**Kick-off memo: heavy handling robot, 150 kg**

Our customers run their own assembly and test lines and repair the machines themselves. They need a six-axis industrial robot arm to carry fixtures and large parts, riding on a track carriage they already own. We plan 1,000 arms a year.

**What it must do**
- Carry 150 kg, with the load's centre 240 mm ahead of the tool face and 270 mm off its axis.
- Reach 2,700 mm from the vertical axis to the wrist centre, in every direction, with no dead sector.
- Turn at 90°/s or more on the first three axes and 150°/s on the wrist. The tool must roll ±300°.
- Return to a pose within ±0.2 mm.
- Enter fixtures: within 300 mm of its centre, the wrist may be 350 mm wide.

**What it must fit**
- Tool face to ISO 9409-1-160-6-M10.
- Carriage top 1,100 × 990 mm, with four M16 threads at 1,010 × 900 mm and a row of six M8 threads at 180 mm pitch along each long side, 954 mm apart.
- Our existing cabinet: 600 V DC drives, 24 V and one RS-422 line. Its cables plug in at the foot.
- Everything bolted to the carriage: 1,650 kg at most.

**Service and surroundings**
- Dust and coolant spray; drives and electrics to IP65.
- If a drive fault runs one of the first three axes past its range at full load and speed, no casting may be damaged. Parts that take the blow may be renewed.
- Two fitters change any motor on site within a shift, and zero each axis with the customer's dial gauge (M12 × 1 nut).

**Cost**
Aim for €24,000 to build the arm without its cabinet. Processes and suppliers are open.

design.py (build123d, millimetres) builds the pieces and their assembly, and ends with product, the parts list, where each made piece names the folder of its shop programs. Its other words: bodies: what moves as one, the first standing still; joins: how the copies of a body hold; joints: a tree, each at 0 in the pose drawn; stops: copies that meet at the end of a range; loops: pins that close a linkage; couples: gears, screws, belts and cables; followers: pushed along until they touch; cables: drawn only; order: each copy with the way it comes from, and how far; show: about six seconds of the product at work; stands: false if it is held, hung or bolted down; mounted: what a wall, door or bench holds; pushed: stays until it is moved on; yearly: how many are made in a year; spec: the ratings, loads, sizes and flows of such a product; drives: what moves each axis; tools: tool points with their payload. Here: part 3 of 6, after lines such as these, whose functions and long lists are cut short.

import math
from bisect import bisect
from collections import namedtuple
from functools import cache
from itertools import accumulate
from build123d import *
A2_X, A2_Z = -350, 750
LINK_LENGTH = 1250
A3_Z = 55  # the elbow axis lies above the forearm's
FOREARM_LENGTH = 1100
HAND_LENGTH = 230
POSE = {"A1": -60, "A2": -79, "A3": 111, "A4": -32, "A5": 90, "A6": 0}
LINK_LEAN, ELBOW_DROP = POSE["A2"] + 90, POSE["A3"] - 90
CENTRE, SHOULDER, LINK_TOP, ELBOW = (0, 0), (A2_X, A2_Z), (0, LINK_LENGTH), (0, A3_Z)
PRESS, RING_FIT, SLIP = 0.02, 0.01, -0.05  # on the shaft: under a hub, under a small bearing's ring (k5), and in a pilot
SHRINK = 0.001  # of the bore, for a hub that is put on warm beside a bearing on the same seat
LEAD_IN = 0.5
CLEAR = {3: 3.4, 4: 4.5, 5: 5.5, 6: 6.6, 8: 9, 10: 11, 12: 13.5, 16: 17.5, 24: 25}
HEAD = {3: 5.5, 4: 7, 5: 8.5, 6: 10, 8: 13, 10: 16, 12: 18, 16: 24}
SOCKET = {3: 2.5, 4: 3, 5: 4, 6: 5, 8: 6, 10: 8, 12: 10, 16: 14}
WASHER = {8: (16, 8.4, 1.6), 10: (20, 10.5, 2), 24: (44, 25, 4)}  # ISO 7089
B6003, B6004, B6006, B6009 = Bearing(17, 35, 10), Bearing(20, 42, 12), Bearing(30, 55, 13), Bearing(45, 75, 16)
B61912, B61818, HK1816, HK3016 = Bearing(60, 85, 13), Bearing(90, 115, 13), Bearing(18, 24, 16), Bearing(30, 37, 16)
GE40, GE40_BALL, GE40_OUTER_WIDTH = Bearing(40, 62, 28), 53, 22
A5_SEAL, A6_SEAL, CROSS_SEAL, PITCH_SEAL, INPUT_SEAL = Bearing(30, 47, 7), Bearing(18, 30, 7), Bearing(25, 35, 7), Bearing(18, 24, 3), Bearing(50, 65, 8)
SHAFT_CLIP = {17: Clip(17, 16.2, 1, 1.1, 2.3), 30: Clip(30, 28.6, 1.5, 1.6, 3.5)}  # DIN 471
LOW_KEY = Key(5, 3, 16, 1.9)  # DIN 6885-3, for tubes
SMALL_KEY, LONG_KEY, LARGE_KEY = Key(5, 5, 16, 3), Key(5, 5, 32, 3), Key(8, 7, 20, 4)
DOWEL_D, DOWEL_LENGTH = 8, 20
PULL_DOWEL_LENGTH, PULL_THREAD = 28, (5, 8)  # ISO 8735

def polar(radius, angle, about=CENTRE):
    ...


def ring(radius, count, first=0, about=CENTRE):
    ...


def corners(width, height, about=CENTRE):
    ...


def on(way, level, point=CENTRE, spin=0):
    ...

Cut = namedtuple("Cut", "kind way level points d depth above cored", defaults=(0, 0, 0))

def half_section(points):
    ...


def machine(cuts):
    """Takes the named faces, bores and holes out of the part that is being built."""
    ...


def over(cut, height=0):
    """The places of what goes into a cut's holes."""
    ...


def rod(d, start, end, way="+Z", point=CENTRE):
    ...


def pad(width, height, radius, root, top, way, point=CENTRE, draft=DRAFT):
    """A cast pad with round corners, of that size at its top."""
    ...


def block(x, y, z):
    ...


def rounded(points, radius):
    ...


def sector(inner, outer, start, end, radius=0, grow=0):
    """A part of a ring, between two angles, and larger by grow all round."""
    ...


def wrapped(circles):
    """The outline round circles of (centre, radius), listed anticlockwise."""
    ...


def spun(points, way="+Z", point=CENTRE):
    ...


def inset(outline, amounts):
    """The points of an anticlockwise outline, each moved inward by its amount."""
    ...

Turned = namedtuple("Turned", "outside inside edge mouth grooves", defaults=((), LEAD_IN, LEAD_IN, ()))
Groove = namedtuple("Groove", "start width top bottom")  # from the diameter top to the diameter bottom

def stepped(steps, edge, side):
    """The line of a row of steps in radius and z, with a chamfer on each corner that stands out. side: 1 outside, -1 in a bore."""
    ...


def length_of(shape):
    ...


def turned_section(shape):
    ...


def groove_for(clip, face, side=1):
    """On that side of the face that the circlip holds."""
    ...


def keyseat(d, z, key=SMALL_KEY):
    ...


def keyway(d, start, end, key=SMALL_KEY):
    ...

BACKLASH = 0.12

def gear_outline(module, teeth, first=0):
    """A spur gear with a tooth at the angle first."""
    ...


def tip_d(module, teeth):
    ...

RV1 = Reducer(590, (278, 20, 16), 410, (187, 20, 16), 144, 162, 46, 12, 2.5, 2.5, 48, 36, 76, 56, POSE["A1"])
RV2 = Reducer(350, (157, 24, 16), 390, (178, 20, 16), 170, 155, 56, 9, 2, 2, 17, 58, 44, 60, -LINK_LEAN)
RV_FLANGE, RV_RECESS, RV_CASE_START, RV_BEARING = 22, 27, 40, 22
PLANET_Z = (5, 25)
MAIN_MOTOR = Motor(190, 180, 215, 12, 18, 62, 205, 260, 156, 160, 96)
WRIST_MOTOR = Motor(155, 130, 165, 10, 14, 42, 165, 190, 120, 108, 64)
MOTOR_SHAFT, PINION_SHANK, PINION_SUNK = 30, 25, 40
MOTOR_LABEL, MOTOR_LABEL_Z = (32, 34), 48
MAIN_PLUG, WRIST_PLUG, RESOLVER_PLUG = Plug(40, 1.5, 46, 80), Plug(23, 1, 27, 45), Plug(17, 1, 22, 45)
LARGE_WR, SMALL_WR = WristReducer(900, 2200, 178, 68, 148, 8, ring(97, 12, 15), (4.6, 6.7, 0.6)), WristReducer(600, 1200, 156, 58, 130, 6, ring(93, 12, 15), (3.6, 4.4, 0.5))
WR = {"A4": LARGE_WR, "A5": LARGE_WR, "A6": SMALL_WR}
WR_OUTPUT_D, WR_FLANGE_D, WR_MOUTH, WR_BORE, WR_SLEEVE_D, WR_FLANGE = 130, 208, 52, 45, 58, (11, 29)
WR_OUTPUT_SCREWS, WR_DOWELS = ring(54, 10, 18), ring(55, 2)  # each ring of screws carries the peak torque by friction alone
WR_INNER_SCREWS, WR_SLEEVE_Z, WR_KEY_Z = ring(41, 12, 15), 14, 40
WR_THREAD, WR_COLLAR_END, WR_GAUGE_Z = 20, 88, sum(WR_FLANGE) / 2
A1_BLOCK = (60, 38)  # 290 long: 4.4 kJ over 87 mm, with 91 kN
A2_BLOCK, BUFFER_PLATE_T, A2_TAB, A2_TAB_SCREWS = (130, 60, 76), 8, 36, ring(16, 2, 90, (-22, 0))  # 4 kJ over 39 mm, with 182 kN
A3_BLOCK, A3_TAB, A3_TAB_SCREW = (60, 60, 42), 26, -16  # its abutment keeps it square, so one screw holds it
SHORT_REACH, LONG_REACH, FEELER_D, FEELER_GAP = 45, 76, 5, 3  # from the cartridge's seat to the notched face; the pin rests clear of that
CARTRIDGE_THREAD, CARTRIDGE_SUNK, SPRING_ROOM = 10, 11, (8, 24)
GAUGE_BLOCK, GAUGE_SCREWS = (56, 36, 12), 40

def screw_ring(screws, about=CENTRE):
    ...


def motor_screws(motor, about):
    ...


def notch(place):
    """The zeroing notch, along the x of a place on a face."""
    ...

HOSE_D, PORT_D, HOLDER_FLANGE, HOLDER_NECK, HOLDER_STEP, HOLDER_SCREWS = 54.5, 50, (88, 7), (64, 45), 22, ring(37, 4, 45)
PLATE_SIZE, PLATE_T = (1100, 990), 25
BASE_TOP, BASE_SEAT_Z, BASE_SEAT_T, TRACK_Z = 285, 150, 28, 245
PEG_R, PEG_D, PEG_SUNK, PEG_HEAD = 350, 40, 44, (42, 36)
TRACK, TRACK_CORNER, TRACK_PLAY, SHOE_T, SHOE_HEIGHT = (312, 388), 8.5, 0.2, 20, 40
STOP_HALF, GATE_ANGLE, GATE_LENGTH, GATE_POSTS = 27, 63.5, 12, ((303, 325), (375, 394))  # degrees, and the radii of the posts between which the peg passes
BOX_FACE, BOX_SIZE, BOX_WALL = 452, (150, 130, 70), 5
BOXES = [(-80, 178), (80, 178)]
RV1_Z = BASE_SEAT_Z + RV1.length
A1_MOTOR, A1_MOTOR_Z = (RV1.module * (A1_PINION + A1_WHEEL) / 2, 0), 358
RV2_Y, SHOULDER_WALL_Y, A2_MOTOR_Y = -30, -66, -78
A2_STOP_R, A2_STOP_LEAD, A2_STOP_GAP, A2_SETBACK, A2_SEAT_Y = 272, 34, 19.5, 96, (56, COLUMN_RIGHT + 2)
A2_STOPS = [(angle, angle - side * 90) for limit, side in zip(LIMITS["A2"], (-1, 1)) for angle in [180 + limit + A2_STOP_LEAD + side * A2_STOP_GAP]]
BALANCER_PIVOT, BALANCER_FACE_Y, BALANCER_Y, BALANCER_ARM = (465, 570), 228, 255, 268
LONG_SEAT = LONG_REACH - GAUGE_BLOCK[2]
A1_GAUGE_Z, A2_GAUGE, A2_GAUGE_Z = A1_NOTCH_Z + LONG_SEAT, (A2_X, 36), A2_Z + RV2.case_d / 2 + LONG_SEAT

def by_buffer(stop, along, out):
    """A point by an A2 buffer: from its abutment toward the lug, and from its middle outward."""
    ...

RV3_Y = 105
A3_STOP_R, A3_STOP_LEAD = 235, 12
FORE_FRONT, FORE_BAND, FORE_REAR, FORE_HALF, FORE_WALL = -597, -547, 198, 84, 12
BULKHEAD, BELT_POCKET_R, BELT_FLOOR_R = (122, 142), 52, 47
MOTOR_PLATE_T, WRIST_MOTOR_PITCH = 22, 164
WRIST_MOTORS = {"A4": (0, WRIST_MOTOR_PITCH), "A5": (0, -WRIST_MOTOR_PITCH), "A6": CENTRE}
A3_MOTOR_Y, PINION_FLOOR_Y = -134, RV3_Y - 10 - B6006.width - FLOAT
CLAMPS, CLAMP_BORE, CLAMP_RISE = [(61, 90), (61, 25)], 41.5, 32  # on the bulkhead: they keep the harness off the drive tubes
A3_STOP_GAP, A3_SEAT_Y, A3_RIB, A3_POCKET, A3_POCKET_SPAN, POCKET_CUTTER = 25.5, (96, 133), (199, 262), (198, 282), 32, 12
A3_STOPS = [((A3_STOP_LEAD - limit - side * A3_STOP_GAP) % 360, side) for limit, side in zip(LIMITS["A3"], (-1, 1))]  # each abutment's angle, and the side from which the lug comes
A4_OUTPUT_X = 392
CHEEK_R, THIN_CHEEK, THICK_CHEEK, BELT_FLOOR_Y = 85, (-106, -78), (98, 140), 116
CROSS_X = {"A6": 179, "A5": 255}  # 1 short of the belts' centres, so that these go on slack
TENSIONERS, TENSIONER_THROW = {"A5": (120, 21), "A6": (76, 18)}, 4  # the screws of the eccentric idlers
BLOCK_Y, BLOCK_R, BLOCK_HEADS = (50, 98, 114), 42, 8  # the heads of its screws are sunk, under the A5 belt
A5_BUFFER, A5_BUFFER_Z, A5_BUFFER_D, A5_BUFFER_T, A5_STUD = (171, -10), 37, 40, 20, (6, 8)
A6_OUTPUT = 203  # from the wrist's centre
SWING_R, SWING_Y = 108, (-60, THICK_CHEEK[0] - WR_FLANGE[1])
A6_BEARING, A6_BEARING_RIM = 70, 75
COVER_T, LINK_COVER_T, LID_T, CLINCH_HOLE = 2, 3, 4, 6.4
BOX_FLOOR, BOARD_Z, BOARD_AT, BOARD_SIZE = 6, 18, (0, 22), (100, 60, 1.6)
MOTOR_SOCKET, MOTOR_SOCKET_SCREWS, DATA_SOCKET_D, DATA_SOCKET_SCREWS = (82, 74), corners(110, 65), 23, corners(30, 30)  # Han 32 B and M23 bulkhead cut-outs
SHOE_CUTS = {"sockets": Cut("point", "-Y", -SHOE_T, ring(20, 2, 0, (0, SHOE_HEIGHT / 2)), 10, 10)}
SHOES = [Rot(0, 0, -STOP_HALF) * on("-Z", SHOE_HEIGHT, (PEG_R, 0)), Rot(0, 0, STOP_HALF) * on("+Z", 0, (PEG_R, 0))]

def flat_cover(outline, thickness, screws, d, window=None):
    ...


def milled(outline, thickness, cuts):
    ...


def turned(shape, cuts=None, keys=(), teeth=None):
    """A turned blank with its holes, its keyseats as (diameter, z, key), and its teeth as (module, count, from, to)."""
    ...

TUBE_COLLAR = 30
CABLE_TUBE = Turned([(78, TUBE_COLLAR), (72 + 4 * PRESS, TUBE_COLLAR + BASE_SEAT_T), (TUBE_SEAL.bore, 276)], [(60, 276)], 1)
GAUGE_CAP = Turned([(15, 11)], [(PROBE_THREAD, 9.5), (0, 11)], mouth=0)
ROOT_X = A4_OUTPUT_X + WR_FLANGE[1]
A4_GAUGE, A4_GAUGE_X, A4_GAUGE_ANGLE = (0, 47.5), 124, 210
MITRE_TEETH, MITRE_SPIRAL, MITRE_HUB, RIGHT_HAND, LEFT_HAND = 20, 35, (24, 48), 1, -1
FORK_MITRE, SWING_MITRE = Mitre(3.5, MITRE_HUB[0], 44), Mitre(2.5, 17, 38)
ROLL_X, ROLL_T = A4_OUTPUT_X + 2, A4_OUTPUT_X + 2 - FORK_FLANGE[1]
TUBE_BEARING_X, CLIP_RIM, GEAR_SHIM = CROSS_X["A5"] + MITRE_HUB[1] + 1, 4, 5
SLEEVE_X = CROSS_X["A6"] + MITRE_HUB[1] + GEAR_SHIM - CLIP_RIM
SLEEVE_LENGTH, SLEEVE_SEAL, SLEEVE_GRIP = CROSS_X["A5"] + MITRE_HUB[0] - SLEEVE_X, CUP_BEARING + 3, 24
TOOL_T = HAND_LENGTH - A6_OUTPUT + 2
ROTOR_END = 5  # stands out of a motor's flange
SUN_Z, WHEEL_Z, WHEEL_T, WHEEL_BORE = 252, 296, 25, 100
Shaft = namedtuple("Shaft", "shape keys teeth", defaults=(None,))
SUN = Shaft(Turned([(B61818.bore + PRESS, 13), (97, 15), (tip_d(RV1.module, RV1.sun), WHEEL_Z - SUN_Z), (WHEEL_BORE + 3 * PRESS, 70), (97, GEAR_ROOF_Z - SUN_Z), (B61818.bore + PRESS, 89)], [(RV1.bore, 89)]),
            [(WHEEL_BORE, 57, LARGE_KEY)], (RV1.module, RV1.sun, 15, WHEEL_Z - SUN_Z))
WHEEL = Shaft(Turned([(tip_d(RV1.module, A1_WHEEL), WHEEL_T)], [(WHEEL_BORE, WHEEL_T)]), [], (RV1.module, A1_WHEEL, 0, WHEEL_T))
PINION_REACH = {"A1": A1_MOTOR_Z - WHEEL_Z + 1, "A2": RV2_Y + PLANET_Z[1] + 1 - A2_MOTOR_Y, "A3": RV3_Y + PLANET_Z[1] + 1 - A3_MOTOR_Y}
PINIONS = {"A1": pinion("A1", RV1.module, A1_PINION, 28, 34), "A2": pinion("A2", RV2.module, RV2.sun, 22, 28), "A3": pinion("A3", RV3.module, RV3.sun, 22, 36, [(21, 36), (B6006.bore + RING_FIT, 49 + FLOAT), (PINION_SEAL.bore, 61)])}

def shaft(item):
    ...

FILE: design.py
def make_sun_gear():
    return shaft(SUN)


def make_centre_wheel():
    with BuildPart() as part:
        add(shaft(WHEEL))
        add(keyway(WHEEL_BORE, 0, WHEEL_T, LARGE_KEY), mode=Mode.SUBTRACT)
    return part.part


def make_a1_pinion():
    return shaft(PINIONS["A1"])


def make_a2_pinion():
    return shaft(PINIONS["A2"])


def make_a3_pinion():
    return shaft(PINIONS["A3"])


# ---------------------------------------------------------------- wrist drives
PULLEY_TEETH, PULLEY_D, PULLEY_GROOVE, PULLEY_TIP, PULLEY_FLANGE, PULLEY_WIDTH = 28, 69.9, (5.4, 3.6), 0.8, (78, 2), 23  # HTD 8M
TENSIONER_D, TENSIONER_HUB = 59.7, 18  # 24 teeth
BELT_WIDTH, BELT_BACK = 20, 2.6
REAR_PULLEY_X = {"A4": BULKHEAD[1] + 2, "A5": BULKHEAD[1] + 29}
CROSS_PULLEY_Y = {"A5": BELT_FLOOR_Y + 1, "A6": BELT_FLOOR_Y + 27}
WRIST_MOTOR_X = FORE_REAR + MOTOR_PLATE_T
SEAT = {d: d + RING_FIT for d in (17, 20, 30, 45)}
HUB_BORE = {d: round(d * (1 - SHRINK), 2) for d in SEAT}
NEEDLE_SEAT, STEADY_SEAT = HK1816.d - PRESS, HK3016.d - PRESS  # N6, for the drawn cups
NEEDLE_DEPTH, STEADY_DEPTH = 140, 90  # needle bearings this deep in the tubes keep the shafts from whirling below 5,600 rpm
HUB = MITRE_HUB[1] - MITRE_HUB[0]
A6_SOCKET, END_PLAY = 38, 2  # the long shafts are located at the wrist and float at the motors, as the forearm grows with heat
# where the three nested shafts begin, at the wrist
SHAFT_X = {"A4": A4_OUTPUT_X + LARGE_WR.length - 40 - FOREARM_LENGTH, "A5": SLEEVE_X + SLEEVE_LENGTH - SLEEVE_GRIP - FOREARM_LENGTH, "A6": CROSS_X["A6"] + MITRE_HUB[0] - FOREARM_LENGTH}
A4_END, A5_END, A6_END = REAR_PULLEY_X["A4"] + PULLEY_WIDTH - SHAFT_X["A4"], FORE_REAR + B6006.width - 1 - SHAFT_X["A5"], WRIST_MOTOR_X - ROTOR_END + A6_SOCKET - SHAFT_X["A6"]
STEADY_Z = SHAFT_X["A4"] + A4_END - STEADY_DEPTH - SHAFT_X["A5"]  # along the A5 tube
A5_CLIP_Z, A6_CLIP_Z = TUBE_BEARING_X + B6006.width - FOREARM_LENGTH - SHAFT_X["A5"], HUB + GEAR_SHIM + B6003.width
NEEDLE_WAY, STEADY_WAY = HK1816.d + 0.2, HK3016.d + 0.6  # the cups slide freely as far as their seats
A4_TUBE = Shaft(Turned([(WR_BORE + PRESS, 40), (48, A4_END - 41), (SEAT[45], A4_END)], [(35, A4_END - STEADY_DEPTH), (STEADY_SEAT, A4_END - STEADY_DEPTH + HK3016.width + 1), (STEADY_WAY, A4_END)]),
                [(45, 22, LOW_KEY), (45, A4_END - PULLEY_WIDTH / 2, LOW_KEY)])
A5_TUBE = Shaft(Turned([(SEAT[30], A5_CLIP_Z + 14), (31, STEADY_Z - 2), (SEAT[30], A5_END)],
                       [(NEEDLE_WAY, NEEDLE_DEPTH - HK1816.width), (NEEDLE_SEAT, NEEDLE_DEPTH), (23, A5_END - NEEDLE_DEPTH), (NEEDLE_SEAT, A5_END - NEEDLE_DEPTH + HK1816.width), (NEEDLE_WAY, A5_END)],
                       grooves=[groove_for(SHAFT_CLIP[30], A5_CLIP_Z)]), [(30, SLEEVE_GRIP + HUB / 2, LOW_KEY), (30, REAR_PULLEY_X["A5"] + PULLEY_WIDTH / 2 - SHAFT_X["A5"], LOW_KEY)])
A6_SHAFT = Shaft(Turned([(SEAT[17], A6_CLIP_Z + 2.5), (HK1816.bore, A6_END - A6_SOCKET - END_PLAY), (17 - PRESS, A6_END)], grooves=[groove_for(SHAFT_CLIP[17], A6_CLIP_Z)]),
                 [(17, HUB / 2, SMALL_KEY), (17, A6_END - A6_SOCKET / 2, LONG_KEY)])
A5_INPUT_Y, CHEEK_BEARING_Y = THICK_CHEEK[0] - LARGE_WR.length + 2, THICK_CHEEK[0] + 1
A5_INPUT_END = CROSS_PULLEY_Y["A5"] + PULLEY_FLANGE[1] + PULLEY_WIDTH - A5_INPUT_Y
PITCH_SEAL_Z = A5_INPUT_END - HK1816.width - PITCH_SEAL.width
A5_INPUT = Shaft(Turned([(WR_BORE + PRESS, THICK_CHEEK[0] - WR_SLEEVE_Z - A5_INPUT_Y), (INPUT_SEAL.bore, CHEEK_BEARING_Y - A5_INPUT_Y), (SEAT[45], A5_INPUT_END)], [(22, PITCH_SEAL_Z), (NEEDLE_SEAT, A5_INPUT_END)]),
                 [(45, 16, SMALL_KEY), (45, A5_INPUT_END - PULLEY_WIDTH / 2, SMALL_KEY)])
PITCH_CLIP_Z = 3
PITCH_SHAFT_Y = -MITRE_HUB[1] - GEAR_SHIM - B6003.width - PITCH_CLIP_Z
PITCH_GEAR, PITCH_PULLEY = -SWING_MITRE.front - PITCH_SHAFT_Y, CROSS_PULLEY_Y["A6"] + PULLEY_FLANGE[1] - PITCH_SHAFT_Y
PITCH_SHAFT = Shaft(Turned([(SEAT[17], PITCH_GEAR), (HK1816.bore, PITCH_PULLEY), (SEAT[17], PITCH_PULLEY + PULLEY_WIDTH)], grooves=[groove_for(SHAFT_CLIP[17], PITCH_CLIP_Z, -1)]),
                    [(17, -sum(MITRE_HUB) / 2 - PITCH_SHAFT_Y, SMALL_KEY), (17, PITCH_PULLEY + PULLEY_WIDTH / 2, SMALL_KEY)])
A6_INPUT = Shaft(Turned([(SEAT[17], HUB), (SEAT[20], A6_BEARING - MITRE_HUB[0]), (26, 100), (48, 121), (WR_BORE + PRESS, 161)]), [(17, HUB / 2, SMALL_KEY), (45, A6_OUTPUT - WR_KEY_Z - MITRE_HUB[0], SMALL_KEY)])


def cross_shaft(axis):
    inner, outer, pulley_at = (y - MITRE_HUB[0] for y in (BLOCK_Y[0] + B6004.width, BLOCK_Y[2] - B6004.width, CROSS_PULLEY_Y[axis]))
    return Shaft(Turned([(SEAT[17], HUB), (SEAT[20], inner), (CROSS_SEAL.bore, outer), (SEAT[20], pulley_at), (SEAT[17], pulley_at + PULLEY_WIDTH)]),
                 [(17, HUB / 2, SMALL_KEY), (17, pulley_at + PULLEY_WIDTH / 2, SMALL_KEY)])


def make_a4_drive_tube():
    return shaft(A4_TUBE)


def make_a5_drive_tube():
    return shaft(A5_TUBE)


def make_a6_drive_shaft():
    return shaft(A6_SHAFT)


def make_a5_cross_shaft():
    return shaft(cross_shaft("A5"))


def make_a6_cross_shaft():
    return shaft(cross_shaft("A6"))


def make_a5_input_shaft():
    return shaft(A5_INPUT)


def make_pitch_shaft():
    return shaft(PITCH_SHAFT)


def make_a6_input_shaft():
    return shaft(A6_INPUT)


def pulley_blank(bore):
    return Turned([PULLEY_FLANGE, (PULLEY_D, PULLEY_WIDTH)], [(HUB_BORE[bore], PULLEY_WIDTH)])


def groove_flank():
    """For the groove on +x: the centre of its round bottom, where that meets the tooth's rounded tip, the centre of the tip, and where this meets the rim."""
    radius = PULLEY_GROOVE[0] / 2
    bottom, reach = PULLEY_D / 2 - PULLEY_GROOVE[1] + radius, PULLEY_D / 2 - PULLEY_TIP
    angle = math.degrees(math.acos((bottom ** 2 + reach ** 2 - (radius + PULLEY_TIP) ** 2) / (2 * bottom * reach)))
    centre, tip = Vector(bottom, 0), Vector(*polar(reach, angle))
    return centre, centre + (tip - centre).normalized() * radius, tip, Vector(*polar(PULLEY_D / 2, angle))


def pulley(bore):
    _, flank, _, rim = groove_flank()
    with BuildPart() as part:
        revolve(turned_section(pulley_blank(bore)), Axis.Z)
        with BuildSketch(mode=Mode.PRIVATE) as groove:
            with BuildLine():
                RadiusArc((PULLEY_D / 2 - PULLEY_GROOVE[1], 0), flank, PULLEY_GROOVE[0] / 2)
                RadiusArc(flank, rim, -PULLEY_TIP)
                Polyline(rim, rim * 1.05, (rim.X * 1.05, 0))
                mirror(about=Plane.XZ)
            make_face()
        with BuildSketch(Plane.XY.offset(PULLEY_FLANGE[1])):
            with PolarLocations(0, PULLEY_TEETH):
                add(groove.sketch)
        extrude(amount=PULLEY_WIDTH, dir=(0, 0, 1), mode=Mode.SUBTRACT)
        add(keyway(bore, 0, PULLEY_WIDTH), mode=Mode.SUBTRACT)
    return part.part


def make_pulley_17():
    return pulley(17)


def make_pulley_30():
    return pulley(30)


def make_pulley_45():
    return pulley(45)


MITRE_CONE = MITRE_TEETH / math.sqrt(2)  # from the apex to the heel, in modules


def mitre_gap(gear, hand, z):
    """The gap between two teeth, square to the axis at z: spherical involutes, which follow a logarithmic spiral."""
    pitch = math.pi / 4
    base, twist = math.asin(math.sin(pitch) * math.cos(math.radians(20))), hand * math.tan(math.radians(MITRE_SPIRAL)) / math.sin(pitch)
    involute = lambda cone: math.acos(math.cos(cone) / math.cos(base)) / math.sin(base) - math.acos(math.tan(base) / math.tan(cone)) if cone > base else 0
    half = (math.pi + BACKLASH / gear.module) / (2 * MITRE_TEETH) - involute(pitch)
    point = lambda cone, side: (*polar(z * math.tan(cone), math.degrees(side * (half + involute(cone)) + twist * math.log(z / math.cos(cone) / MITRE_CONE / gear.module))), z)
    left, right = (Edge.make_spline([point(pitch + height / MITRE_CONE, side) for height in (-1.2, -0.8, -0.4, 0, 0.6, 1.2)]) for side in (1, -1))
    return Wire([left, Edge.make_line(left @ 1, right @ 1), right, Edge.make_line(right @ 0, left @ 0)])


def make_mitre_gear(gear, bore, hand):
    """The apex is the origin, and the hub lies toward +z."""
    tip, back = (Vector(MITRE_CONE + height, MITRE_CONE - height) * (gear.module / math.sqrt(2)) for height in (1, -1.6))
    front, end, hub = gear.front, MITRE_HUB[1], gear.hub_d / 2
    outside = [(tip.X * front / tip.Y, front), (tip.X, tip.Y), (back.X, back.Y), (hub, back.Y), (hub, end - LEAD_IN), (hub - LEAD_IN, end)]
    inside = [(r, z + front) for r, z in stepped([(HUB_BORE[bore], end - front)], LEAD_IN, -1)]
    gap = Solid.make_loft([mitre_gap(gear, hand, front - 1 + (back.Y + 1.5 - front) * k / 4) for k in range(5)])
    with BuildPart() as part:
        revolve(half_section(outside + inside[::-1]), Axis.Z)
        with PolarLocations(0, MITRE_TEETH):
            add(gap, mode=Mode.SUBTRACT)
        add(keyway(bore, front, end), mode=Mode.SUBTRACT)
    return part.part


# ---------------------------------------------------------------- counterbalance, along z from its rear pivot
BORE, ROD_D, BARREL_D, EYE_R, EYE_WIDTH = 60, 35, 76, 44, 44
FOOT_Z, HEAD_Z, HEAD_T, YOKE_Z, YOKE_T = 64, 445, 50, 54, 8  # the yoke is welded to the foot, clear of the honed bore
ACCUMULATOR_X, ACCUMULATOR_D, ACCUMULATOR_LENGTH = 122, 114, 570
ACCUMULATORS, SLEEVE_D = ring(ACCUMULATOR_X, 2), ACCUMULATOR_D + 6
BALANCER_BAR = 140  # with the link arm level, where it carries 6,600 N m; 115 bar with the link arm upright
GALLERY_Z, GLAND_SCREWS, HEAD_HALF, FILL_VALVE = 22, corners(50, 64), 52, (-100, 0)
ROD_END = 495  # from the rod's eye to the piston's far face; the seal stays in the barrel when the link arm runs into its buffer

BARREL = Turned([(BARREL_D + 2 * SLIP, HEAD_Z + 10 - FOOT_Z)], [(BORE, HEAD_Z + 10 - FOOT_Z)], 1)
CYLINDER_FOOT = Turned([(30, 16), (BARREL_D, FOOT_Z - 36), (BORE + SLIP, FOOT_Z - 32)], edge=1)
FOOT_CUTS = {"breather": Cut("drill", "+Z", FOOT_Z - 32, [(0, 25)], 4, 16)}
SEAL_CORD, BORE_SEAL = 3.5, 53.5
SEAL_GROOVE = (2.8, 4.6)  # depth, width
PISTON_SEAL, PISTON_BAND = Groove(22, 8, BORE, BORE - 10), Groove(6, 9.7, BORE, BORE - 3)  # ISO 5597 and ISO 10766
ROD_BAND, ROD_SEAL, ROD_WIPER = Groove(3, 9.7, ROD_D, ROD_D + 3), Groove(17, 6.3, ROD_D, ROD_D + 8), Groove(27.5, 4, ROD_D, ROD_D + 8)
GLAND_SEAL = Groove(9, SEAL_GROOVE[1], BORE, BORE - 2 * SEAL_GROOVE[0])
PISTON = Turned([(BORE - 0.4, 36)], [(20, 36)], 1, 0, [PISTON_BAND, PISTON_SEAL])
PISTON_ROD = Turned([(20, 30), (16, 36), (ROD_D, ROD_END - 41), (30, ROD_END - 36)], edge=1.5)
GLAND = Turned([(BORE + SLIP, 20), (100, 34)], [(ROD_D + 0.4, 34)], 1, grooves=[GLAND_SEAL, ROD_BAND, ROD_SEAL, ROD_WIPER])
GLAND_CUTS = {"screws": Cut("drill", "+Z", 34, GLAND_SCREWS, CLEAR[10], 14)}
PIN_SUNK, PIN_FIT = 55, 0.07  # u6: the pins are chilled and shrunk in
PIN_SHOULDER = PIN_SUNK + BALANCER_Y - BALANCER_FACE_Y - GE40.width / 2
BALANCER_PIN = Turned([(GE40.bore + PIN_FIT, PIN_SUNK), (46, PIN_SHOULDER), (GE40.bore + PRESS, PIN_SHOULDER + GE40.width)], edge=1)
PIN_CUTS = {"retainer screw": Cut("tap", "+Z", length_of(BALANCER_PIN), [CENTRE], 12, 22)}
RETAINER = Turned([(46, 6)], [(CLEAR[12], 6)], mouth=0)
EYE_FLAT = 41
EYE_CUTS = {
    "pin way": Cut("recess", "+Z", EYE_WIDTH, [CENTRE], 56, EYE_WIDTH + 0.5),
    "bearing": Cut("seat", "+Z", EYE_WIDTH, [CENTRE], GE40.d - 2 * PRESS, (EYE_WIDTH + GE40_OUTER_WIDTH) / 2, cored=54),  # P7
    "socket": Cut("recess", "+X", EYE_FLAT, [(0, EYE_WIDTH / 2)], 30, 5),
}
HEAD_CUTS = {
    "bore": Cut("seat", "+Z", HEAD_T, [CENTRE], BORE, HEAD_T + 0.5),
    "gland screws": Cut("tap", "+Z", HEAD_T, GLAND_SCREWS, 10, 19),
    "barrel seat": Cut("recess", "-Z", 0, [CENTRE], BARREL_D, 10, cored=58),
    "accumulator ports": Cut("tap", "-Z", 0, ACCUMULATORS, 18, 16),
    "gallery": Cut("drill", "+X", ACCUMULATOR_X + 30, [(0, GALLERY_Z)], 12, ACCUMULATOR_X + 5),
    "other gallery": Cut("drill", "-X", -ACCUMULATOR_X - 30, [(0, GALLERY_Z)], 12, ACCUMULATOR_X + 5),
    "plug": Cut("tap", "+X", ACCUMULATOR_X + 30, [(0, GALLERY_Z)], 18, 14),
    "other plug": Cut("tap", "-X", -ACCUMULATOR_X - 30, [(0, GALLERY_Z)], 18, 14),
    "valve port": Cut("tap", "+Z", HEAD_T, [FILL_VALVE], 18, 14),
    "valve way": Cut("drill", "+Z", HEAD_T, [FILL_VALVE], 6, HEAD_T - GALLERY_Z - 3),
    "gauge port": Cut("tap", "+Y", HEAD_HALF, [(0, GALLERY_Z)], 12, 13),
    "gauge way": Cut("drill", "+Y", HEAD_HALF, [(0, GALLERY_Z)], 6, HEAD_HALF - BORE / 2 + 1),
}


def eye_outline():
    half = math.sqrt(EYE_R ** 2 - EYE_FLAT ** 2)
    return Face(Wire([Edge.make_three_point_arc((EYE_FLAT, half), (-EYE_R, 0), (EYE_FLAT, -half)), Edge.make_line((EYE_FLAT, -half), (EYE_FLAT, half))]))


def head_outline():
    end = ACCUMULATOR_X + 30
    return rounded([(end, -24), (end, 24), (28, HEAD_HALF), (-28, HEAD_HALF), (-end, 24), (-end, -24), (-28, -HEAD_HALF), (28, -HEAD_HALF)], 8)


def make_balancer_eye():
    return milled(eye_outline(), EYE_WIDTH, EYE_CUTS)


def make_cylinder_head():
    return milled(head_outline(), HEAD_T, HEAD_CUTS)


def make_cylinder_foot():
    return turned(CYLINDER_FOOT, FOOT_CUTS)


def make_cylinder_barrel():
    return turned(BARREL)


def make_piston_rod():
    return turned(PISTON_ROD)


def make_piston():
    return turned(PISTON)


def make_gland():
    return turned(GLAND, GLAND_CUTS)


def make_accumulator_yoke():
    with BuildPart() as part:
        with BuildSketch():
            SlotCenterToCenter(2 * ACCUMULATOR_X, SLEEVE_D + 16)
            Circle(BARREL_D / 2 + 0.15, mode=Mode.SUBTRACT)
            with Locations(*ACCUMULATORS):
                Circle(SLEEVE_D / 2, mode=Mode.SUBTRACT)
        extrude(amount=YOKE_T)
    return part.part


def make_balancer_pin():
    return turned(BALANCER_PIN, PIN_CUTS)


def make_pin_retainer():
    return turned(RETAINER)


# ---------------------------------------------------------------- bought parts
def tube(outer, inner, start, end):
    return spun([(inner / 2, start), (outer / 2, start), (outer / 2, end), (inner / 2, end)])


def hexagon(flats, start, end):
    return Solid.extrude(Pos(0, 0, start) * Face(Wire.make_polygon(ring(flats / math.sqrt(3), 6))), (0, 0, end - start))


@cache
def make_screw(d, length):
    """ISO 4762."""
    with BuildPart() as part:
        revolve(half_section([(0, -length), (d / 2 - 0.4, -length), (d / 2, 0.4 - length), (d / 2, 0), (HEAD[d] / 2, 0), (HEAD[d] / 2, 0.9 * d), (HEAD[d] / 2 - 0.1 * d, d), (0, d)]), Axis.Z)
        add(hexagon(SOCKET[d], 0.45 * d, d), mode=Mode.SUBTRACT)
    return part.part


def make_anchor_bolt():
    return rod(24, -60, 0) + hexagon(36, 0, 15)


def make_washer(d):
    outer, inner, thickness = WASHER[d]
    return tube(outer, inner, 0, thickness)


def make_sword_pin():
    """Relieved toward the round pin, so that it takes up the error in their distance."""
    return make_dowel(20, 50) + rod(20 + PRESS, 2, PLATE_T - 1) - [block(x, (-10, 10), (PLATE_T, 50)) for x in ((-10, -4), (4, 10))]


def make_circlip(clip):
    """Drawn without the eyes for the pliers"""
    free_edge = clip.groove + math.copysign(2 * clip.breadth, clip.seat - clip.groove)
    return tube(max(clip.groove, free_edge), min(clip.groove, free_edge), 0, clip.thickness) - block((0, clip.seat), (-0.55 * clip.breadth, 0.55 * clip.breadth), (0, clip.thickness))


def make_clinch_nut():
    return tube(CLINCH_HOLE, 5, -0.9, 0) + tube(8.7, 5, 0, 2)


def make_end_cap(d, width):
    return turned(Turned([(d + 0.2, width)], [(d - 3, width - 1.5), (0, width)], mouth=0))


def make_shim(bore, d, thickness):
    return tube(d, bore + 0.1, 0, thickness)


def make_dowel(d=DOWEL_D, length=DOWEL_LENGTH):
    return turned(Turned([(d, length)], edge=d / 10))


def make_pull_dowel():
    """Ground to m6, and set with removable retaining compound. Its thread lets it be drawn out of the cheek, to free the swing unit."""
    return turned(Turned([(DOWEL_D + RING_FIT, PULL_DOWEL_LENGTH)]), {"thread": Cut("tap", "+Z", PULL_DOWEL_LENGTH, [CENTRE], *PULL_THREAD)})


def make_oil_plug():
    return rod(18, -11, 0) + rod(23, 0, 4) - hexagon(8, -3, 4)


def make_filler_plug():
    return rod(18, 0, 10) - hexagon(8, 5, 10)


def make_thread_cap():
    return rod(16, -10, 0) + rod(26, 0, 2) - hexagon(8, -3, 2)


def make_gauge_cap():
    return turned(GAUGE_CAP)


def make_drain_elbow():
    return rod(18, -11, 0) + hexagon(22, 0, 8) + rod(17, 8, 38) + rod(10, 0, 30, "+X", (0, 30)) - [rod(7, -11, 33), rod(6.5, 0, 30, "+X", (0, 30))]


def make_drain_nipple():
    return rod(18, -8, 0) + hexagon(22, 0, 8) + rod(10, 8, 30) - rod(7, -8, 30)


def make_drain_hose():
    """It leads the A2 oil past the motor, and lies curled under it with its plug in."""
    with BuildPart() as part:
        with BuildLine():
            path = Spline((0, 0, 16), (-14, -21, 46), (-44, -25, 50), (-68, 2, 40), tangents=((0, 0, 1), (0, 1, 0)))
        with BuildSketch(Plane.XY.offset(16)):
            Circle(7)
        sweep(path=path)
        add([rod(18, -11, 0), hexagon(22, 0, 8), rod(16, 8, 18), Plane(path @ 1, z_dir=path % 1) * (rod(16, -2, 10) + hexagon(17, 10, 18))])
    return part.part


def make_fill_valve():
    return rod(18, -11, 0) + hexagon(22, 0, 9) + rod(19, 9, 30)


def make_pressure_gauge():
    return rod(12, -10, 0) + hexagon(17, 0, 10) + spun([(0, 10), (23, 10), (25, 12), (25, 36), (22, 36), (22, 34), (0, 34)])


def make_lip_seal(groove):
    """Its lips, at z = 0, face the pressure, and are drawn 0.6 into the face that they wipe."""
    back, face, w = groove.bottom / 2, groove.top / 2, groove.width - 0.5
    step = (face - back) / 4
    return spun([(back, 0), (back + step, 0), (back + 2 * step, w / 2), (face - step, 0), (face + math.copysign(0.6, step), 0), (face, w / 2), (face, w), (back, w)])


def make_guide_band(groove):
    return tube(max(groove.top - 0.04, groove.bottom), min(groove.top + 0.04, groove.bottom), 0.1, groove.width - 0.1) - block((0, BORE), (-1, 1), (0, groove.width))


def make_hose_holder():
    with BuildPart() as part:
        add(turned(Turned([HOLDER_FLANGE, HOLDER_NECK], [(PORT_D, HOLDER_STEP), (HOSE_D + 0.5, HOLDER_NECK[1])], 1, 1)))
        with Locations(*HOLDER_SCREWS):
            Hole(CLEAR[5] / 2)
    return part.part


def make_tube_bush():
    bore = CABLE_TUBE.inside[0][0] / 2
    return spun([(bore - 3, -40), (bore - 1, -40), (bore + 0.3, -38), (bore + 0.3, 0), (bore + 5, 0), (bore + 5, 3), (bore, 3), (bore - 2, 1), (bore - 3, -3)])


def make_harness_clamp():
    with BuildPart() as part:
        add([rod(CLAMP_BORE + 6, -10, 10, "+Y", (0, CLAMP_RISE)), rod(18, 0, CLAMP_RISE - 15)])
        add([rod(CLAMP_BORE, -10, 10, "+Y", (0, CLAMP_RISE)), rod(6, 0, 11)], mode=Mode.SUBTRACT)
    return part.part


# The cables, by motor and kind, and where each lies in the bundle: as far as the column, beyond it, and in the resolver box's grip
CABLE_D = {**{f"A{n} power": 16.5 if n < 4 else 11.5 for n in range(1, 7)}, **{f"A{n} data": 6 for n in range(1, 7)}, "earth": 6}
BASE_LAY = {**{f"A{n} power": polar(10.5, 120 * n) if n < 4 else polar(18, 120 * n + 60) for n in range(1, 7)}, **{f"A{n} data": polar(21, 120 * n + (27 if n < 4 else -27)) for n in range(1, 7)}, "earth": (22.5, 0)}
LAY_MIRROR = 100  # turned over about this line, a harness grip takes the same bundle
ARM_LAY = {"A3 power": CENTRE, **dict(zip(("A4 power", "A4 data", "A6 power", "A6 data", "A5 power", "A5 data", "A3 data", "earth"), ring(15, 8, LAY_MIRROR - 90)))}
DATA_LAY = {f"A{k + 1} data": p for k, p in enumerate(ring(11, 6, 120))}
POWER_LAY = {name: p for name, p in BASE_LAY.items() if name not in DATA_LAY}
GRIP_LENGTH, GRIP_FLANGE = 16, 3


def make_cable_grip(port, lay):
    with BuildPart() as part:
        add([rod(port + 1, -GRIP_LENGTH, 0), rod(port + 4, 0, GRIP_FLANGE)])
        add([rod(CABLE_D[name], -GRIP_LENGTH, GRIP_FLANGE, "+Z", p) for name, p in lay.items()], mode=Mode.SUBTRACT)
    return part.part


def make_accumulator_sleeve():
    free = ACCUMULATOR_D - 2.5
    return tube(SLEEVE_D, free, -2, YOKE_T + 2) + tube(SLEEVE_D + 6, free, -2, 0)


def make_wrist_buffer():
    (d, length), r = A5_STUD, A5_BUFFER_D / 2
    return spun([(0, -length), (d / 2, -length), (d / 2, 0), (r, 0), (r, A5_BUFFER_T - 1), (r - 1, A5_BUFFER_T), (0, A5_BUFFER_T)])


def make_a1_buffer():
    """An arc between the two shoes, with studs that are pressed into them."""
    (width, height), sockets = A1_BLOCK, SHOE_CUTS["sockets"]
    with BuildPart() as part:
        extrude(Pos(0, 0, SHOE_HEIGHT / 2) * sector(PEG_R - width / 2, PEG_R + width / 2, -STOP_HALF, STOP_HALF), amount=height / 2, both=True)
        add([shoe * block((-width, width), (-SHOE_T, SHOE_T), (0, SHOE_HEIGHT)) for shoe in SHOES], mode=Mode.SUBTRACT)
        add([shoe * place * rod(sockets.d + 0.4, 1 - sockets.depth, 1) for shoe in SHOES for place in over(sockets)])
    return part.part


def buffer_layer(size, start, length):
    """A block buffer's foot, block and cap lie along x, from the upper edge of their abutment."""
    _, width, height = size
    return block((start, start + length), (-width / 2, width / 2), (BUFFER_PLATE_T - height, BUFFER_PLATE_T))


def make_a2_buffer_foot():
    with BuildPart() as part:
        add([buffer_layer(A2_BLOCK, 0, BUFFER_PLATE_T), flat_cover(rounded(corners(A2_TAB, A2_BLOCK[1], (-A2_TAB / 2, 0)), 0), BUFFER_PLATE_T, A2_TAB_SCREWS, 8)])
    return part.part


def make_a2_buffer():
    with BuildPart() as part:
        add(buffer_layer(A2_BLOCK, BUFFER_PLATE_T, A2_BLOCK[0]))
    return part.part


def make_a2_buffer_cap():
    with BuildPart() as part:
        add(buffer_layer(A2_BLOCK, BUFFER_PLATE_T + A2_BLOCK[0], BUFFER_PLATE_T))
    return part.part


def make_a3_buffer_foot():
    with BuildPart() as part:
        add([buffer_layer(A3_BLOCK, 0, BUFFER_PLATE_T), flat_cover(rounded(corners(A3_TAB, A3_BLOCK[1], (-A3_TAB / 2, 0)), 0), BUFFER_PLATE_T, [(A3_TAB_SCREW, 0)], 8)])
    return part.part


def make_a3_buffer():
    with BuildPart() as part:
        add(buffer_layer(A3_BLOCK, BUFFER_PLATE_T, A3_BLOCK[0]))
    return part.part


def make_a3_buffer_cap():
    with BuildPart() as part:
        add(buffer_layer(A3_BLOCK, BUFFER_PLATE_T + A3_BLOCK[0], BUFFER_PLATE_T))
    return part.part


def make_key(key):
    with BuildPart() as part:
        add(keyseat(2 * key.sunk, 0, key))
    return part.part


def raceway(bearing, gap):
    r, w = (bearing.bore + 0.32 * (bearing.d - bearing.bore)) / 2 + gap, bearing.width
    return [(r, 0), (r, 0.3 * w), (r + 0.06 * w, w / 2), (r, 0.7 * w), (r, w)]


@cache
def make_inner_ring(bearing):
    return spun([*stepped([(bearing.bore, bearing.width)], LEAD_IN, -1)[::-1], *raceway(bearing, 0)])


@cache
def make_outer_ring(bearing):
    """With the balls, and the seals that lie a little under its faces."""
    (lip, _), *groove, _ = raceway(bearing, 0.05)
    rim, w = (bearing.bore + 0.7 * (bearing.d - bearing.bore)) / 2, bearing.width
    return spun([*stepped([(bearing.d, w)], LEAD_IN, 1)[::-1], (rim, 0), (rim, 0.4), (lip, 0.4), *groove, (lip, w - 0.4), (rim, w - 0.4), (rim, w)])


def ball_seat(d, width, radius):
    """A ring of the spherical bearing: between the sphere d and a cylinder of that radius."""
    middle, edge = GE40.width / 2, math.sqrt(d * d - width * width) / 2
    with BuildPart() as part:
        with BuildSketch(Plane.XZ):
            with BuildLine():
                arc = ThreePointArc((edge, middle - width / 2), (d / 2, middle), (edge, middle + width / 2))
                Polyline(arc @ 1, (radius, middle + width / 2), (radius, middle - width / 2), arc @ 0)
            make_face()
        revolve(axis=Axis.Z)
    return part.part


def make_spherical_inner_ring():
    return ball_seat(GE40_BALL, GE40.width, GE40.bore / 2)


def make_spherical_outer_ring():
    return ball_seat(GE40_BALL + 0.1, GE40_OUTER_WIDTH, GE40.d / 2)


def make_needle_bush(bearing):
    """A drawn cup is a little over size until it is pressed in."""
    return turned(Turned([(bearing.d + PRESS, bearing.width)], [(bearing.bore + 0.05, bearing.width)], 0.25))


def make_shaft_seal(seal):
    """Its open side, at z = 0, faces the oil."""
    lip, rim, w = seal.bore / 2, seal.d / 2, seal.width
    skin = min(2, (rim - lip) / 4)
    return spun([(rim, 0), (rim, w), (lip, w), (lip - 0.2, 0.3 * w), (lip + skin, 0.3 * w), (lip + 1.5 * skin, w - skin), (rim - skin, w - skin), (rim - skin, 0)])


def make_o_ring(bore, cord):
    return Solid.make_torus((bore + cord) / 2, cord / 2)


def make_belt(centres, tensioner=None):
    # its teeth, and the tensioners', are left out
    wheels = [(CENTRE, PULLEY_D / 2), ((centres, 0), PULLEY_D / 2)] + ([(polar(TENSIONER_THROW, 0, tensioner), TENSIONER_D / 2)] if tensioner else [])
    with BuildPart() as part:
        for back, mode in ((BELT_BACK, Mode.ADD), (0, Mode.SUBTRACT)):
            extrude(Pos(0, 0, PULLEY_FLANGE[1] + 0.5) * wrapped([(centre, r + back) for centre, r in wheels]), amount=BELT_WIDTH, dir=(0, 0, 1), mode=mode)
    return part.part


def tensioner_race(gap):
    return [(14 + gap, 3), (14 + gap, 8), (16 + gap, 11), (14 + gap, 14), (14 + gap, 15)]


def make_tensioner_hub():
    with BuildPart() as part:
        add([spun([(0, 0), (14, 0), *tensioner_race(0)[1:], (0, 15)]), hexagon(24, 15, TENSIONER_HUB)])
        with Locations((-TENSIONER_THROW, 0)):
            Hole(4.2)
    return part.part


def make_tensioner_wheel():
    return spun([*tensioner_race(0.05), (22, 15), (22, PULLEY_WIDTH + 1), (TENSIONER_D / 2, PULLEY_WIDTH + 1), (TENSIONER_D / 2, 3)])


def make_tensioner_spacer():
    return tube(20, 8.4, 0, CROSS_PULLEY_Y["A6"] - CROSS_PULLEY_Y["A5"])


def make_accumulator():
    with BuildPart() as part:
        add(rod(ACCUMULATOR_D, 14, ACCUMULATOR_LENGTH))
        fillet(part.edges().filter_by(GeomType.CIRCLE), 42)
        add([rod(18, -13, 0), hexagon(32, 0, 18), rod(22, ACCUMULATOR_LENGTH, ACCUMULATOR_LENGTH + 14)])
        add([rod(8, -13, 50), spun([(0, 24), (28, 26), (50, 56), (50, ACCUMULATOR_LENGTH - 42), (28, ACCUMULATOR_LENGTH - 12), (0, ACCUMULATOR_LENGTH - 10)])], mode=Mode.SUBTRACT)
    return part.part


def make_motor_socket():
    width, height = MOTOR_SOCKET
    with BuildPart() as part:
        add(flat_cover(rounded(corners(124, 90), 4), 4, MOTOR_SOCKET_SCREWS, 4))
        add([pad(width + 8, height + 6, 4, 4, 28, "+Z", draft=0), pad(width - 1, height - 1, 3, -14, 0, "+Z", draft=0)])
        add(pad(width, height - 2, 2, 14, 28, "+Z", draft=0) - block((-3, 3), (14, 20), (0, 30)), mode=Mode.SUBTRACT)
    return part.part


def make_data_socket():
    with BuildPart() as part:
        add(flat_cover(rounded(corners(40, 40), 4), 4, DATA_SOCKET_SCREWS, 4))
        add(rod(DATA_SOCKET_D - 0.5, -10, 24))
        add(rod(18, 12, 24) - block((-1, 1), (7, 10), (0, 30)), mode=Mode.SUBTRACT)
    return part.part


def make_motor_plug(plug):
    bore, nut = plug.thread / 2, plug.d / 2
    return spun([(0, 0), (bore, 0), (bore, -10), (nut, -10), (nut, 12), (nut - 1.5, 13), (nut - 1.5, plug.length - 15), (0.7 * nut, plug.length - 11), (0.7 * nut, plug.length), (0, plug.length)])


def motor_sockets(motor):
    """The mouths of the angled power and resolver sockets, each with the plug that it takes."""
    if motor is MAIN_MOTOR:
        return [(on("-Y", -20, (motor.square / 2 + 22, motor.body - 24)), MAIN_PLUG), (on("-Y", -20, (motor.cap / 2 + 17, motor.body + 22)), RESOLVER_PLUG)]
    return [(on("-Z", motor.body - 52, (motor.square / 2 + 15, y)), plug) for y, plug in ((-17, WRIST_PLUG), (17, RESOLVER_PLUG))]


def motor_inside(motor):
    """Along z: the winding, the brake and the resolver."""
    return (38, motor.body - 58), (motor.body - 46, motor.body - 16), (motor.body + 2, motor.body + 18)


def journal(motor):
    return 45 if motor is MAIN_MOTOR else 35


def make_motor_case(motor, travel=0):
    """With travel, the holes of its flange are slots."""
    half, edge = motor.square / 2, motor.notch
    waist = [(x * math.cos(t) - y * math.sin(t), x * math.sin(t) + y * math.cos(t)) for t in map(math.radians, range(0, 360, 90)) for x, y in ((half - 2, edge - 8), (edge + 8, edge - 2), (edge - 2, edge + 8), (edge - 8, half - 2))]
    with BuildPart() as part:
        with BuildSketch():
            Rectangle(motor.square, motor.square)
            Circle(motor.bolt_circle / 2 + 15, mode=Mode.INTERSECT)
            with Locations(*motor_screws(motor, CENTRE)):
                if travel:
                    SlotCenterToCenter(2 * travel, CLEAR[motor.screw], rotation=90, mode=Mode.SUBTRACT)
                else:
                    Circle(CLEAR[motor.screw] / 2, mode=Mode.SUBTRACT)
        extrude(amount=motor.flange)
        extrude(rounded(inset(waist, [1.5] * len(waist)), 4), amount=motor.body)
        extrude(Pos(0, 0, motor.body - 48) * rounded(waist, 4), amount=48)
        for width, height, top in ((motor.cap, motor.cap, motor.length - 8), (motor.cap, 0.66 * motor.cap, motor.length)):
            with BuildSketch(Plane.XY.offset(motor.body)) as cap:
                Rectangle(width, height)
                chamfer(cap.vertices(), 0.17 * height)
            extrude(amount=top - motor.body)
        add([rod(motor.spigot + SLIP, -4, 0), rod(34, motor.length, motor.length + 4) - block((-11, 11), (-1, 1), (motor.length + 2, motor.length + 4))])
        if motor is WRIST_MOTOR:
            add(pad(*MOTOR_LABEL, 2, half - 5, half - 2, "+X", (0, MOTOR_LABEL_Z), 0))
        add([Pos(*p, motor.length - 8) * (rod(8.5, 0, 3) - hexagon(4, 0.5, 3)) for p in corners(0.5 * motor.cap, 0.83 * motor.cap)])
        for mouth, plug in motor_sockets(motor):
            r = plug.thread / 2 + 0.5
            add([mouth * rod(plug.thread, -42, 0), mouth * block((-26, r), (-r, r), (-44, -18))])
        add([rod(journal(motor) + 0.1, -4, motor.body), rod(motor.stator, 26, motor.body - 14), rod(64, motor.body, motor.body + 20)], mode=Mode.SUBTRACT)
    return part.part


def make_stator(motor):
    start, end = motor_inside(motor)[0]
    return tube(motor.stator, motor.rotor + 2, start, end) + tube(motor.stator - 14, motor.rotor + 8, start - 10, end + 10)


def make_brake(motor):
    return tube(motor.stator, journal(motor) + 9, *motor_inside(motor)[1])


def make_resolver(motor):
    return tube(64, 31, *motor_inside(motor)[2])


def make_rotor(motor, socket=0, depth=0, key=SMALL_KEY):
    """With a keyed socket in its shaft, or else with a keyed shaft end."""
    (start, end), _, (_, last) = motor_inside(motor)
    d = journal(motor)
    with BuildPart() as part:
        add([rod(d, -ROTOR_END, motor.body - 1), rod(d + 8, 26.2, motor.body - 14.2), rod(motor.rotor, start, end), rod(30, end, last)])
        if socket:
            machine({"socket": Cut("seat", "-Z", -ROTOR_END, [CENTRE], socket, depth + 1)})
            add(keyway(socket, -ROTOR_END, depth - ROTOR_END, key), mode=Mode.SUBTRACT)
        else:
            add([rod(MOTOR_SHAFT + PRESS, -74, 0), block((0, MOTOR_SHAFT / 2 + key.height - key.sunk), (-key.width / 2, key.width / 2), (-72, -26))])
    return part.part


def crank_circle(rv):
    return rv.module * (rv.sun + rv.planet) / 2


def disc_levels(rv):
    """Where the two cycloidal discs begin, and their thickness."""
    first = RV_CASE_START + RV_BEARING + 0.3
    thickness = (rv.length - 2 - RV_BEARING - first - 0.6) / 2
    return first, first + thickness + 0.3, thickness


def face_seals(rv):
    """The bores of the O-rings in the carrier's and the case's face."""
    return 2 * rv.carrier_screws[0] - 32, 2 * rv.pin_circle + 8


def face_groove(bore, z):
    return spun(corners(SEAL_GROOVE[1], 2 * SEAL_GROOVE[0], ((bore + SEAL_GROOVE[1]) / 2 + 0.1, z)))


def make_reducer_carrier(rv):
    inner, back, end = rv.pin_circle - 16.05, RV_CASE_START + RV_BEARING, rv.length - 2
    tapped = rv.flange_d < rv.case_d
    neck = rv.flange_d / 2 - 2 if tapped else rv.case_d / 2 - 2
    with BuildPart() as part:
        add(spun([(0, 0), (rv.flange_d / 2 - 1, 0), (rv.flange_d / 2 + SLIP, 1), (rv.flange_d / 2 + SLIP, RV_FLANGE), (neck, RV_FLANGE), (neck, RV_CASE_START - 0.3), (inner + 6, RV_CASE_START - 0.3),
                  (inner + 6, RV_CASE_START + 6), (inner, RV_CASE_START + 12), (inner, back), (0, back)]))
        add(spun([(0, end - RV_BEARING), (inner, end - RV_BEARING), (inner, end - 12), (inner + 6, end - 6), (inner + 6, end), (0, end)]))
        add([rod(rv.crank_d - 2 * rv.throw - 1, back, end, "+Z", p) for p in ring(crank_circle(rv), 3, 60)])
        add([rod(rv.bore, 0, end), rod(2 * crank_circle(rv) + tip_d(rv.module, rv.planet) + 4, 0, RV_RECESS), face_groove(face_seals(rv)[0], 0)], mode=Mode.SUBTRACT)
        add([rod(rv.crank_d - 16, 0, end, "+Z", p) for p in ring(crank_circle(rv), 3)], mode=Mode.SUBTRACT)
        add([rod(rv.carrier_screws[2] if tapped else CLEAR[rv.carrier_screws[2]], 0, 26, "+Z", p) for p in screw_ring(rv.carrier_screws)], mode=Mode.SUBTRACT)
        add(rod(DOWEL_D, 0, 10, "+Z", (rv.carrier_screws[0], 0)), mode=Mode.SUBTRACT)
        if rv is RV1:
            add([rod(B61818.d, 0, RV1_Z - SUN_Z), rod(107, 0, RV1_Z - SUN_Z + 2)], mode=Mode.SUBTRACT)
    return part.part


def make_main_bearing(rv):
    """The rollers and outer ring of one of the two angular-contact bearings; they run on the carrier."""
    inner = rv.pin_circle - 16
    return spun([(rv.pin_circle, 0), (rv.pin_circle, RV_BEARING), (inner, RV_BEARING), (inner, 12), (inner + 6, 6), (inner + 6, 0)])


def make_reducer_case(rv):
    with BuildPart() as part:
        add(Pos(0, 0, RV_CASE_START) * turned(Turned([(rv.case_d + 2 * SLIP, rv.length - RV_CASE_START)], [(2 * rv.pin_circle, rv.length - RV_CASE_START)], 1)))
        add([rod(rv.pin_d, RV_CASE_START + RV_BEARING, rv.length - 2 - RV_BEARING, "+Z", p) for p in ring(rv.pin_circle, rv.pins, -rv.clock)])
        add([rod(rv.case_screws[2], rv.length - 28, rv.length, "+Z", p) for p in screw_ring(rv.case_screws)], mode=Mode.SUBTRACT)
        add([rod(DOWEL_D, rv.length - 10, rv.length, "+Z", (rv.case_screws[0], 0)), face_groove(face_seals(rv)[1], rv.length)], mode=Mode.SUBTRACT)
        if rv is RV2:
            add(notch(on("-Y", -rv.case_d / 2, (0, A2_GAUGE[1] - RV2_Y), 90)), mode=Mode.SUBTRACT)
    return part.part


def make_reducer_crank(rv):
    first, second, thickness = disc_levels(rv)
    with BuildPart() as part:
        extrude(Pos(0, 0, PLANET_Z[0]) * gear_outline(rv.module, rv.planet, 180 + 180 / rv.planet), amount=PLANET_Z[1] - PLANET_Z[0], dir=(0, 0, 1))
        add(rod(rv.crank_d - 16.1, PLANET_Z[1], rv.length - 4))
        add([rod(rv.crank_d - 0.1, z, z + thickness, "+Z", (side * rv.throw, 0)) for z, side in ((first, 1), (second, -1))])
    return part.part


def make_cycloidal_disc(rv):
    """One lobe fewer than the case has pins."""
    points, count = [], 10 * (rv.pins - 1)
    for k in range(count):
        slow, fast = Vector(*polar(1, 360 * k / count)), Vector(*polar(1, 360 * k * rv.pins / count))
        outward = (slow * rv.pin_circle - fast * rv.throw * rv.pins).normalized()
        points.append(slow * rv.pin_circle - fast * rv.throw - outward * (rv.pin_d / 2 + 0.2))
    lobes = Wire([Edge.make_three_point_arc(points[k - 1], points[k], points[k + 1]) for k in range(0, count, 2)])
    with BuildPart() as part:
        extrude(Face(lobes), amount=disc_levels(rv)[2], dir=(0, 0, 1))
        Hole(rv.bore / 2 + rv.throw)
        with PolarLocations(crank_circle(rv), 6):
            Hole(rv.crank_d / 2)
    return part.part


def cross_rollers(wr, gap):
    r, step, start = wr.race_d / 2 + gap, WR_THREAD - gap, WR_FLANGE[1]
    return [(WR_OUTPUT_D / 2 + gap, step), (r, step)] * (wr.race_d > WR_OUTPUT_D) + [(r, start), (r + wr.roller, start + wr.roller), (r, start + 2 * wr.roller), (r, wr.length)]


def eccentrics(wr, gap):
    r, end = WR_SLEEVE_D / 2 + gap, wr.length - 10 + gap
    return [(r, wr.length), (r, end), (r + 5, end), (r + 5, 26 - gap), (r, 26 - gap), (r, WR_SLEEVE_Z - gap)]


def make_wrist_reducer_case(axis):
    """That of A4 is open behind for the notched collar, and that of A6 has a seat for the gauge cartridge."""
    wr, (start, end) = WR[axis], WR_FLANGE
    body, race, back = wr.body_d / 2, wr.race_d / 2, wr.length
    with BuildPart() as part:
        add(spun([(WR_OUTPUT_D / 2 + 0.05, 4), *cross_rollers(wr, 0.05), (body + SLIP, back), (body + SLIP, end), (WR_FLANGE_D / 2, end), (WR_FLANGE_D / 2, start + 1),
                  (WR_FLANGE_D / 2 - 1, start), (82, start), (80, 4)]))
        add([rod(CLEAR[8], start, end, "+Z", p) for p in wr.screws], mode=Mode.SUBTRACT)
        if axis != "A4":
            add(spun([(WR_SLEEVE_D / 2, back + 0.3), (race + 1, back + 0.3), (race + 1, back - 1), (body - 2, back - 1), (body - 2, back + 1.5), (WR_SLEEVE_D / 2, back + 1.5)]))
        if axis == "A6":
            seat = WR_OUTPUT_D / 2 + SHORT_REACH
            add(rod(17, WR_FLANGE_D / 2 - 5, seat, "+X", (0, WR_GAUGE_Z)))
            add([rod(d, seat - depth, seat, "+X", (0, WR_GAUGE_Z)) for d, depth in ((CARTRIDGE_THREAD, GAUGE_BLOCK[2]), SPRING_ROOM, (FEELER_D, SHORT_REACH + 1))], mode=Mode.SUBTRACT)
    return part.part


def output_screws(axis):
    return WR_INNER_SCREWS if axis == "A6" else WR_OUTPUT_SCREWS


def make_wrist_reducer_output(axis):
    """Those of A4 and A6 have the zeroing notch, A4's on a collar behind the case. A shaft seal in A5's mouth and a cap in A6's stop the oil that comes along the input's keyway."""
    wr = WR[axis]
    with BuildPart() as part:
        add(spun([(WR_MOUTH / 2, 0), (WR_OUTPUT_D / 2 + SLIP / 2, 0), *cross_rollers(wr, SLIP / 2), *eccentrics(wr, 0.05), (WR_MOUTH / 2, WR_SLEEVE_Z - 0.05)]))
        add([rod(10, 0, WR_THREAD, "+Z", p) for p in output_screws(axis)] + [rod(DOWEL_D, 0, 11, "+Z", p) for p in WR_DOWELS], mode=Mode.SUBTRACT)
        if axis == "A4":
            collar = A4_GAUGE_X - LONG_SEAT
            add(tube(2 * collar, 2 * collar - 12, wr.length, WR_COLLAR_END))
            add(notch(Rot(0, 0, A4_GAUGE_ANGLE) * on("+X", collar, (0, A4_GAUGE[1] + WR_FLANGE[1]), 90)), mode=Mode.SUBTRACT)
        if axis == "A5":
            machine({"seal": Cut("seat", "-Z", 0, [CENTRE], INPUT_SEAL.d, INPUT_SEAL.width)})
        if axis == "A6":
            add(notch(on("+X", WR_OUTPUT_D / 2, (0, WR_GAUGE_Z), 90)), mode=Mode.SUBTRACT)
    return part.part


def make_wrist_reducer_input(axis):
    wr = WR[axis]
    with BuildPart() as part:
        add(spun([*((r, z + WR_SLEEVE_Z) for r, z in stepped([(WR_BORE, wr.length - WR_SLEEVE_Z)], LEAD_IN, -1)), *eccentrics(wr, 0)]))
        add(keyway(WR_BORE, 0, wr.length), mode=Mode.SUBTRACT)
    return part.part


# ---------------------------------------------------------------- where things stand
MAIN_AXES, WRIST_AXES, BELTED_AXES = ("A1", "A2", "A3"), ("A4", "A5", "A6"), ("A4", "A5")
WORLD, FLIP = Pos(), Rot(180, 0, 0)
PLATE = Rot(0, 0, -POSE["A1"])
BASE = PLATE * Pos(0, 0, PLATE_T)
COLUMN = BASE * Rot(0, 0, POSE["A1"])
LINK = COLUMN * Pos(A2_X, 0, A2_Z) * Rot(0, -LINK_LEAN, 0)
FORE = LINK * Pos(0, 0, LINK_LENGTH) * Rot(0, -ELBOW_DROP, 0) * Pos(0, 0, -A3_Z)
WRIST = FORE * Pos(-FOREARM_LENGTH, 0, 0)
FORK = WRIST * Rot(POSE["A4"], 0, 0)
SWING = FORK * Rot(0, POSE["A5"], 0)
CABLE_TUBE_AT = BASE * Pos(0, 0, BASE_SEAT_Z - BASE_SEAT_T - TUBE_COLLAR)
TRAILING_STOP = BASE * on("+Z", TRACK_Z, spin=90)
A2_BUFFERS = [COLUMN * on("+Y", A2_SEAT_Y[1], by_buffer(stop, 0, 0), -stop[1]) for stop in A2_STOPS]
A3_BUFFERS = [FORE * on("+Y", A3_SEAT_Y[1], polar(A3_STOP_R, angle, ELBOW), -angle - side * 90) for angle, side in A3_STOPS]
MOTOR_BOX, RESOLVER_BOX = (BASE * on("+X", BOX_FACE, p) for p in BOXES)
LID = Pos(0, 0, BOX_SIZE[2])
BOARD = RESOLVER_BOX * Pos(*BOARD_AT, BOARD_Z)

ROOT = WRIST * on("+X", ROOT_X, spin=A4_GAUGE_ANGLE)
ROLL = FORK * on("-X", ROLL_X)
CAP = SWING * on("-Y", SWING_Y[0] + 11)
TRUNNION_AT = FORK * on("-Y", THIN_CHEEK[0] + 45)
TOOL = SWING * on("-X", TOOL_T - HAND_LENGTH)
SLEEVE = FORK * on("+X", SLEEVE_X)
REDUCER = {"A1": COLUMN * on("-Z", RV1_Z), "A2": COLUMN * on("+Y", RV2_Y, SHOULDER), "A3": FORE * on("+Y", RV3_Y, ELBOW),
           "A4": ROOT * Pos(0, 0, -WR_FLANGE[1]), "A5": SWING * on("-Y", THICK_CHEEK[0]), "A6": SWING * on("+X", -A6_OUTPUT)}
OUTPUT = {"A4": FORK * on("+X", A4_OUTPUT_X), "A5": FORK * on("-Y", THICK_CHEEK[0]), "A6": REDUCER["A6"]}
MOTOR = {"A1": COLUMN * on("+Z", A1_MOTOR_Z, A1_MOTOR), "A2": COLUMN * on("-Y", A2_MOTOR_Y, SHOULDER), "A3": FORE * on("-Y", A3_MOTOR_Y, ELBOW),
         **{a: FORE * on("+X", WRIST_MOTOR_X, p, 180) for a, p in WRIST_MOTORS.items()}}
PINION = {a: MOTOR[a] * Pos(0, 0, -reach) for a, reach in PINION_REACH.items()}
MESH = Rot(0, 0, 180 / MITRE_TEETH)  # one gear of each mitre pair stands half a tooth on
SHAFT = {"A4 drive tube": FORE * on("+X", SHAFT_X["A4"]), "A5 drive tube": FORE * on("+X", SHAFT_X["A5"], spin=POSE["A4"]), "A6 drive shaft": FORE * on("+X", SHAFT_X["A6"], spin=POSE["A4"]),
         **{f"{a} cross shaft": FORK * on("+Y", MITRE_HUB[0], (x, 0)) * MESH for a, x in CROSS_X.items()},
         "A5 input shaft": FORK * on("+Y", A5_INPUT_Y), "Pitch shaft": SWING * on("+Y", PITCH_SHAFT_Y) * MESH, "A6 input shaft": SWING * on("-X", -MITRE_HUB[0])}
REAR_PULLEY = {a: FORE * on("+X", x) for a, x in REAR_PULLEY_X.items()}
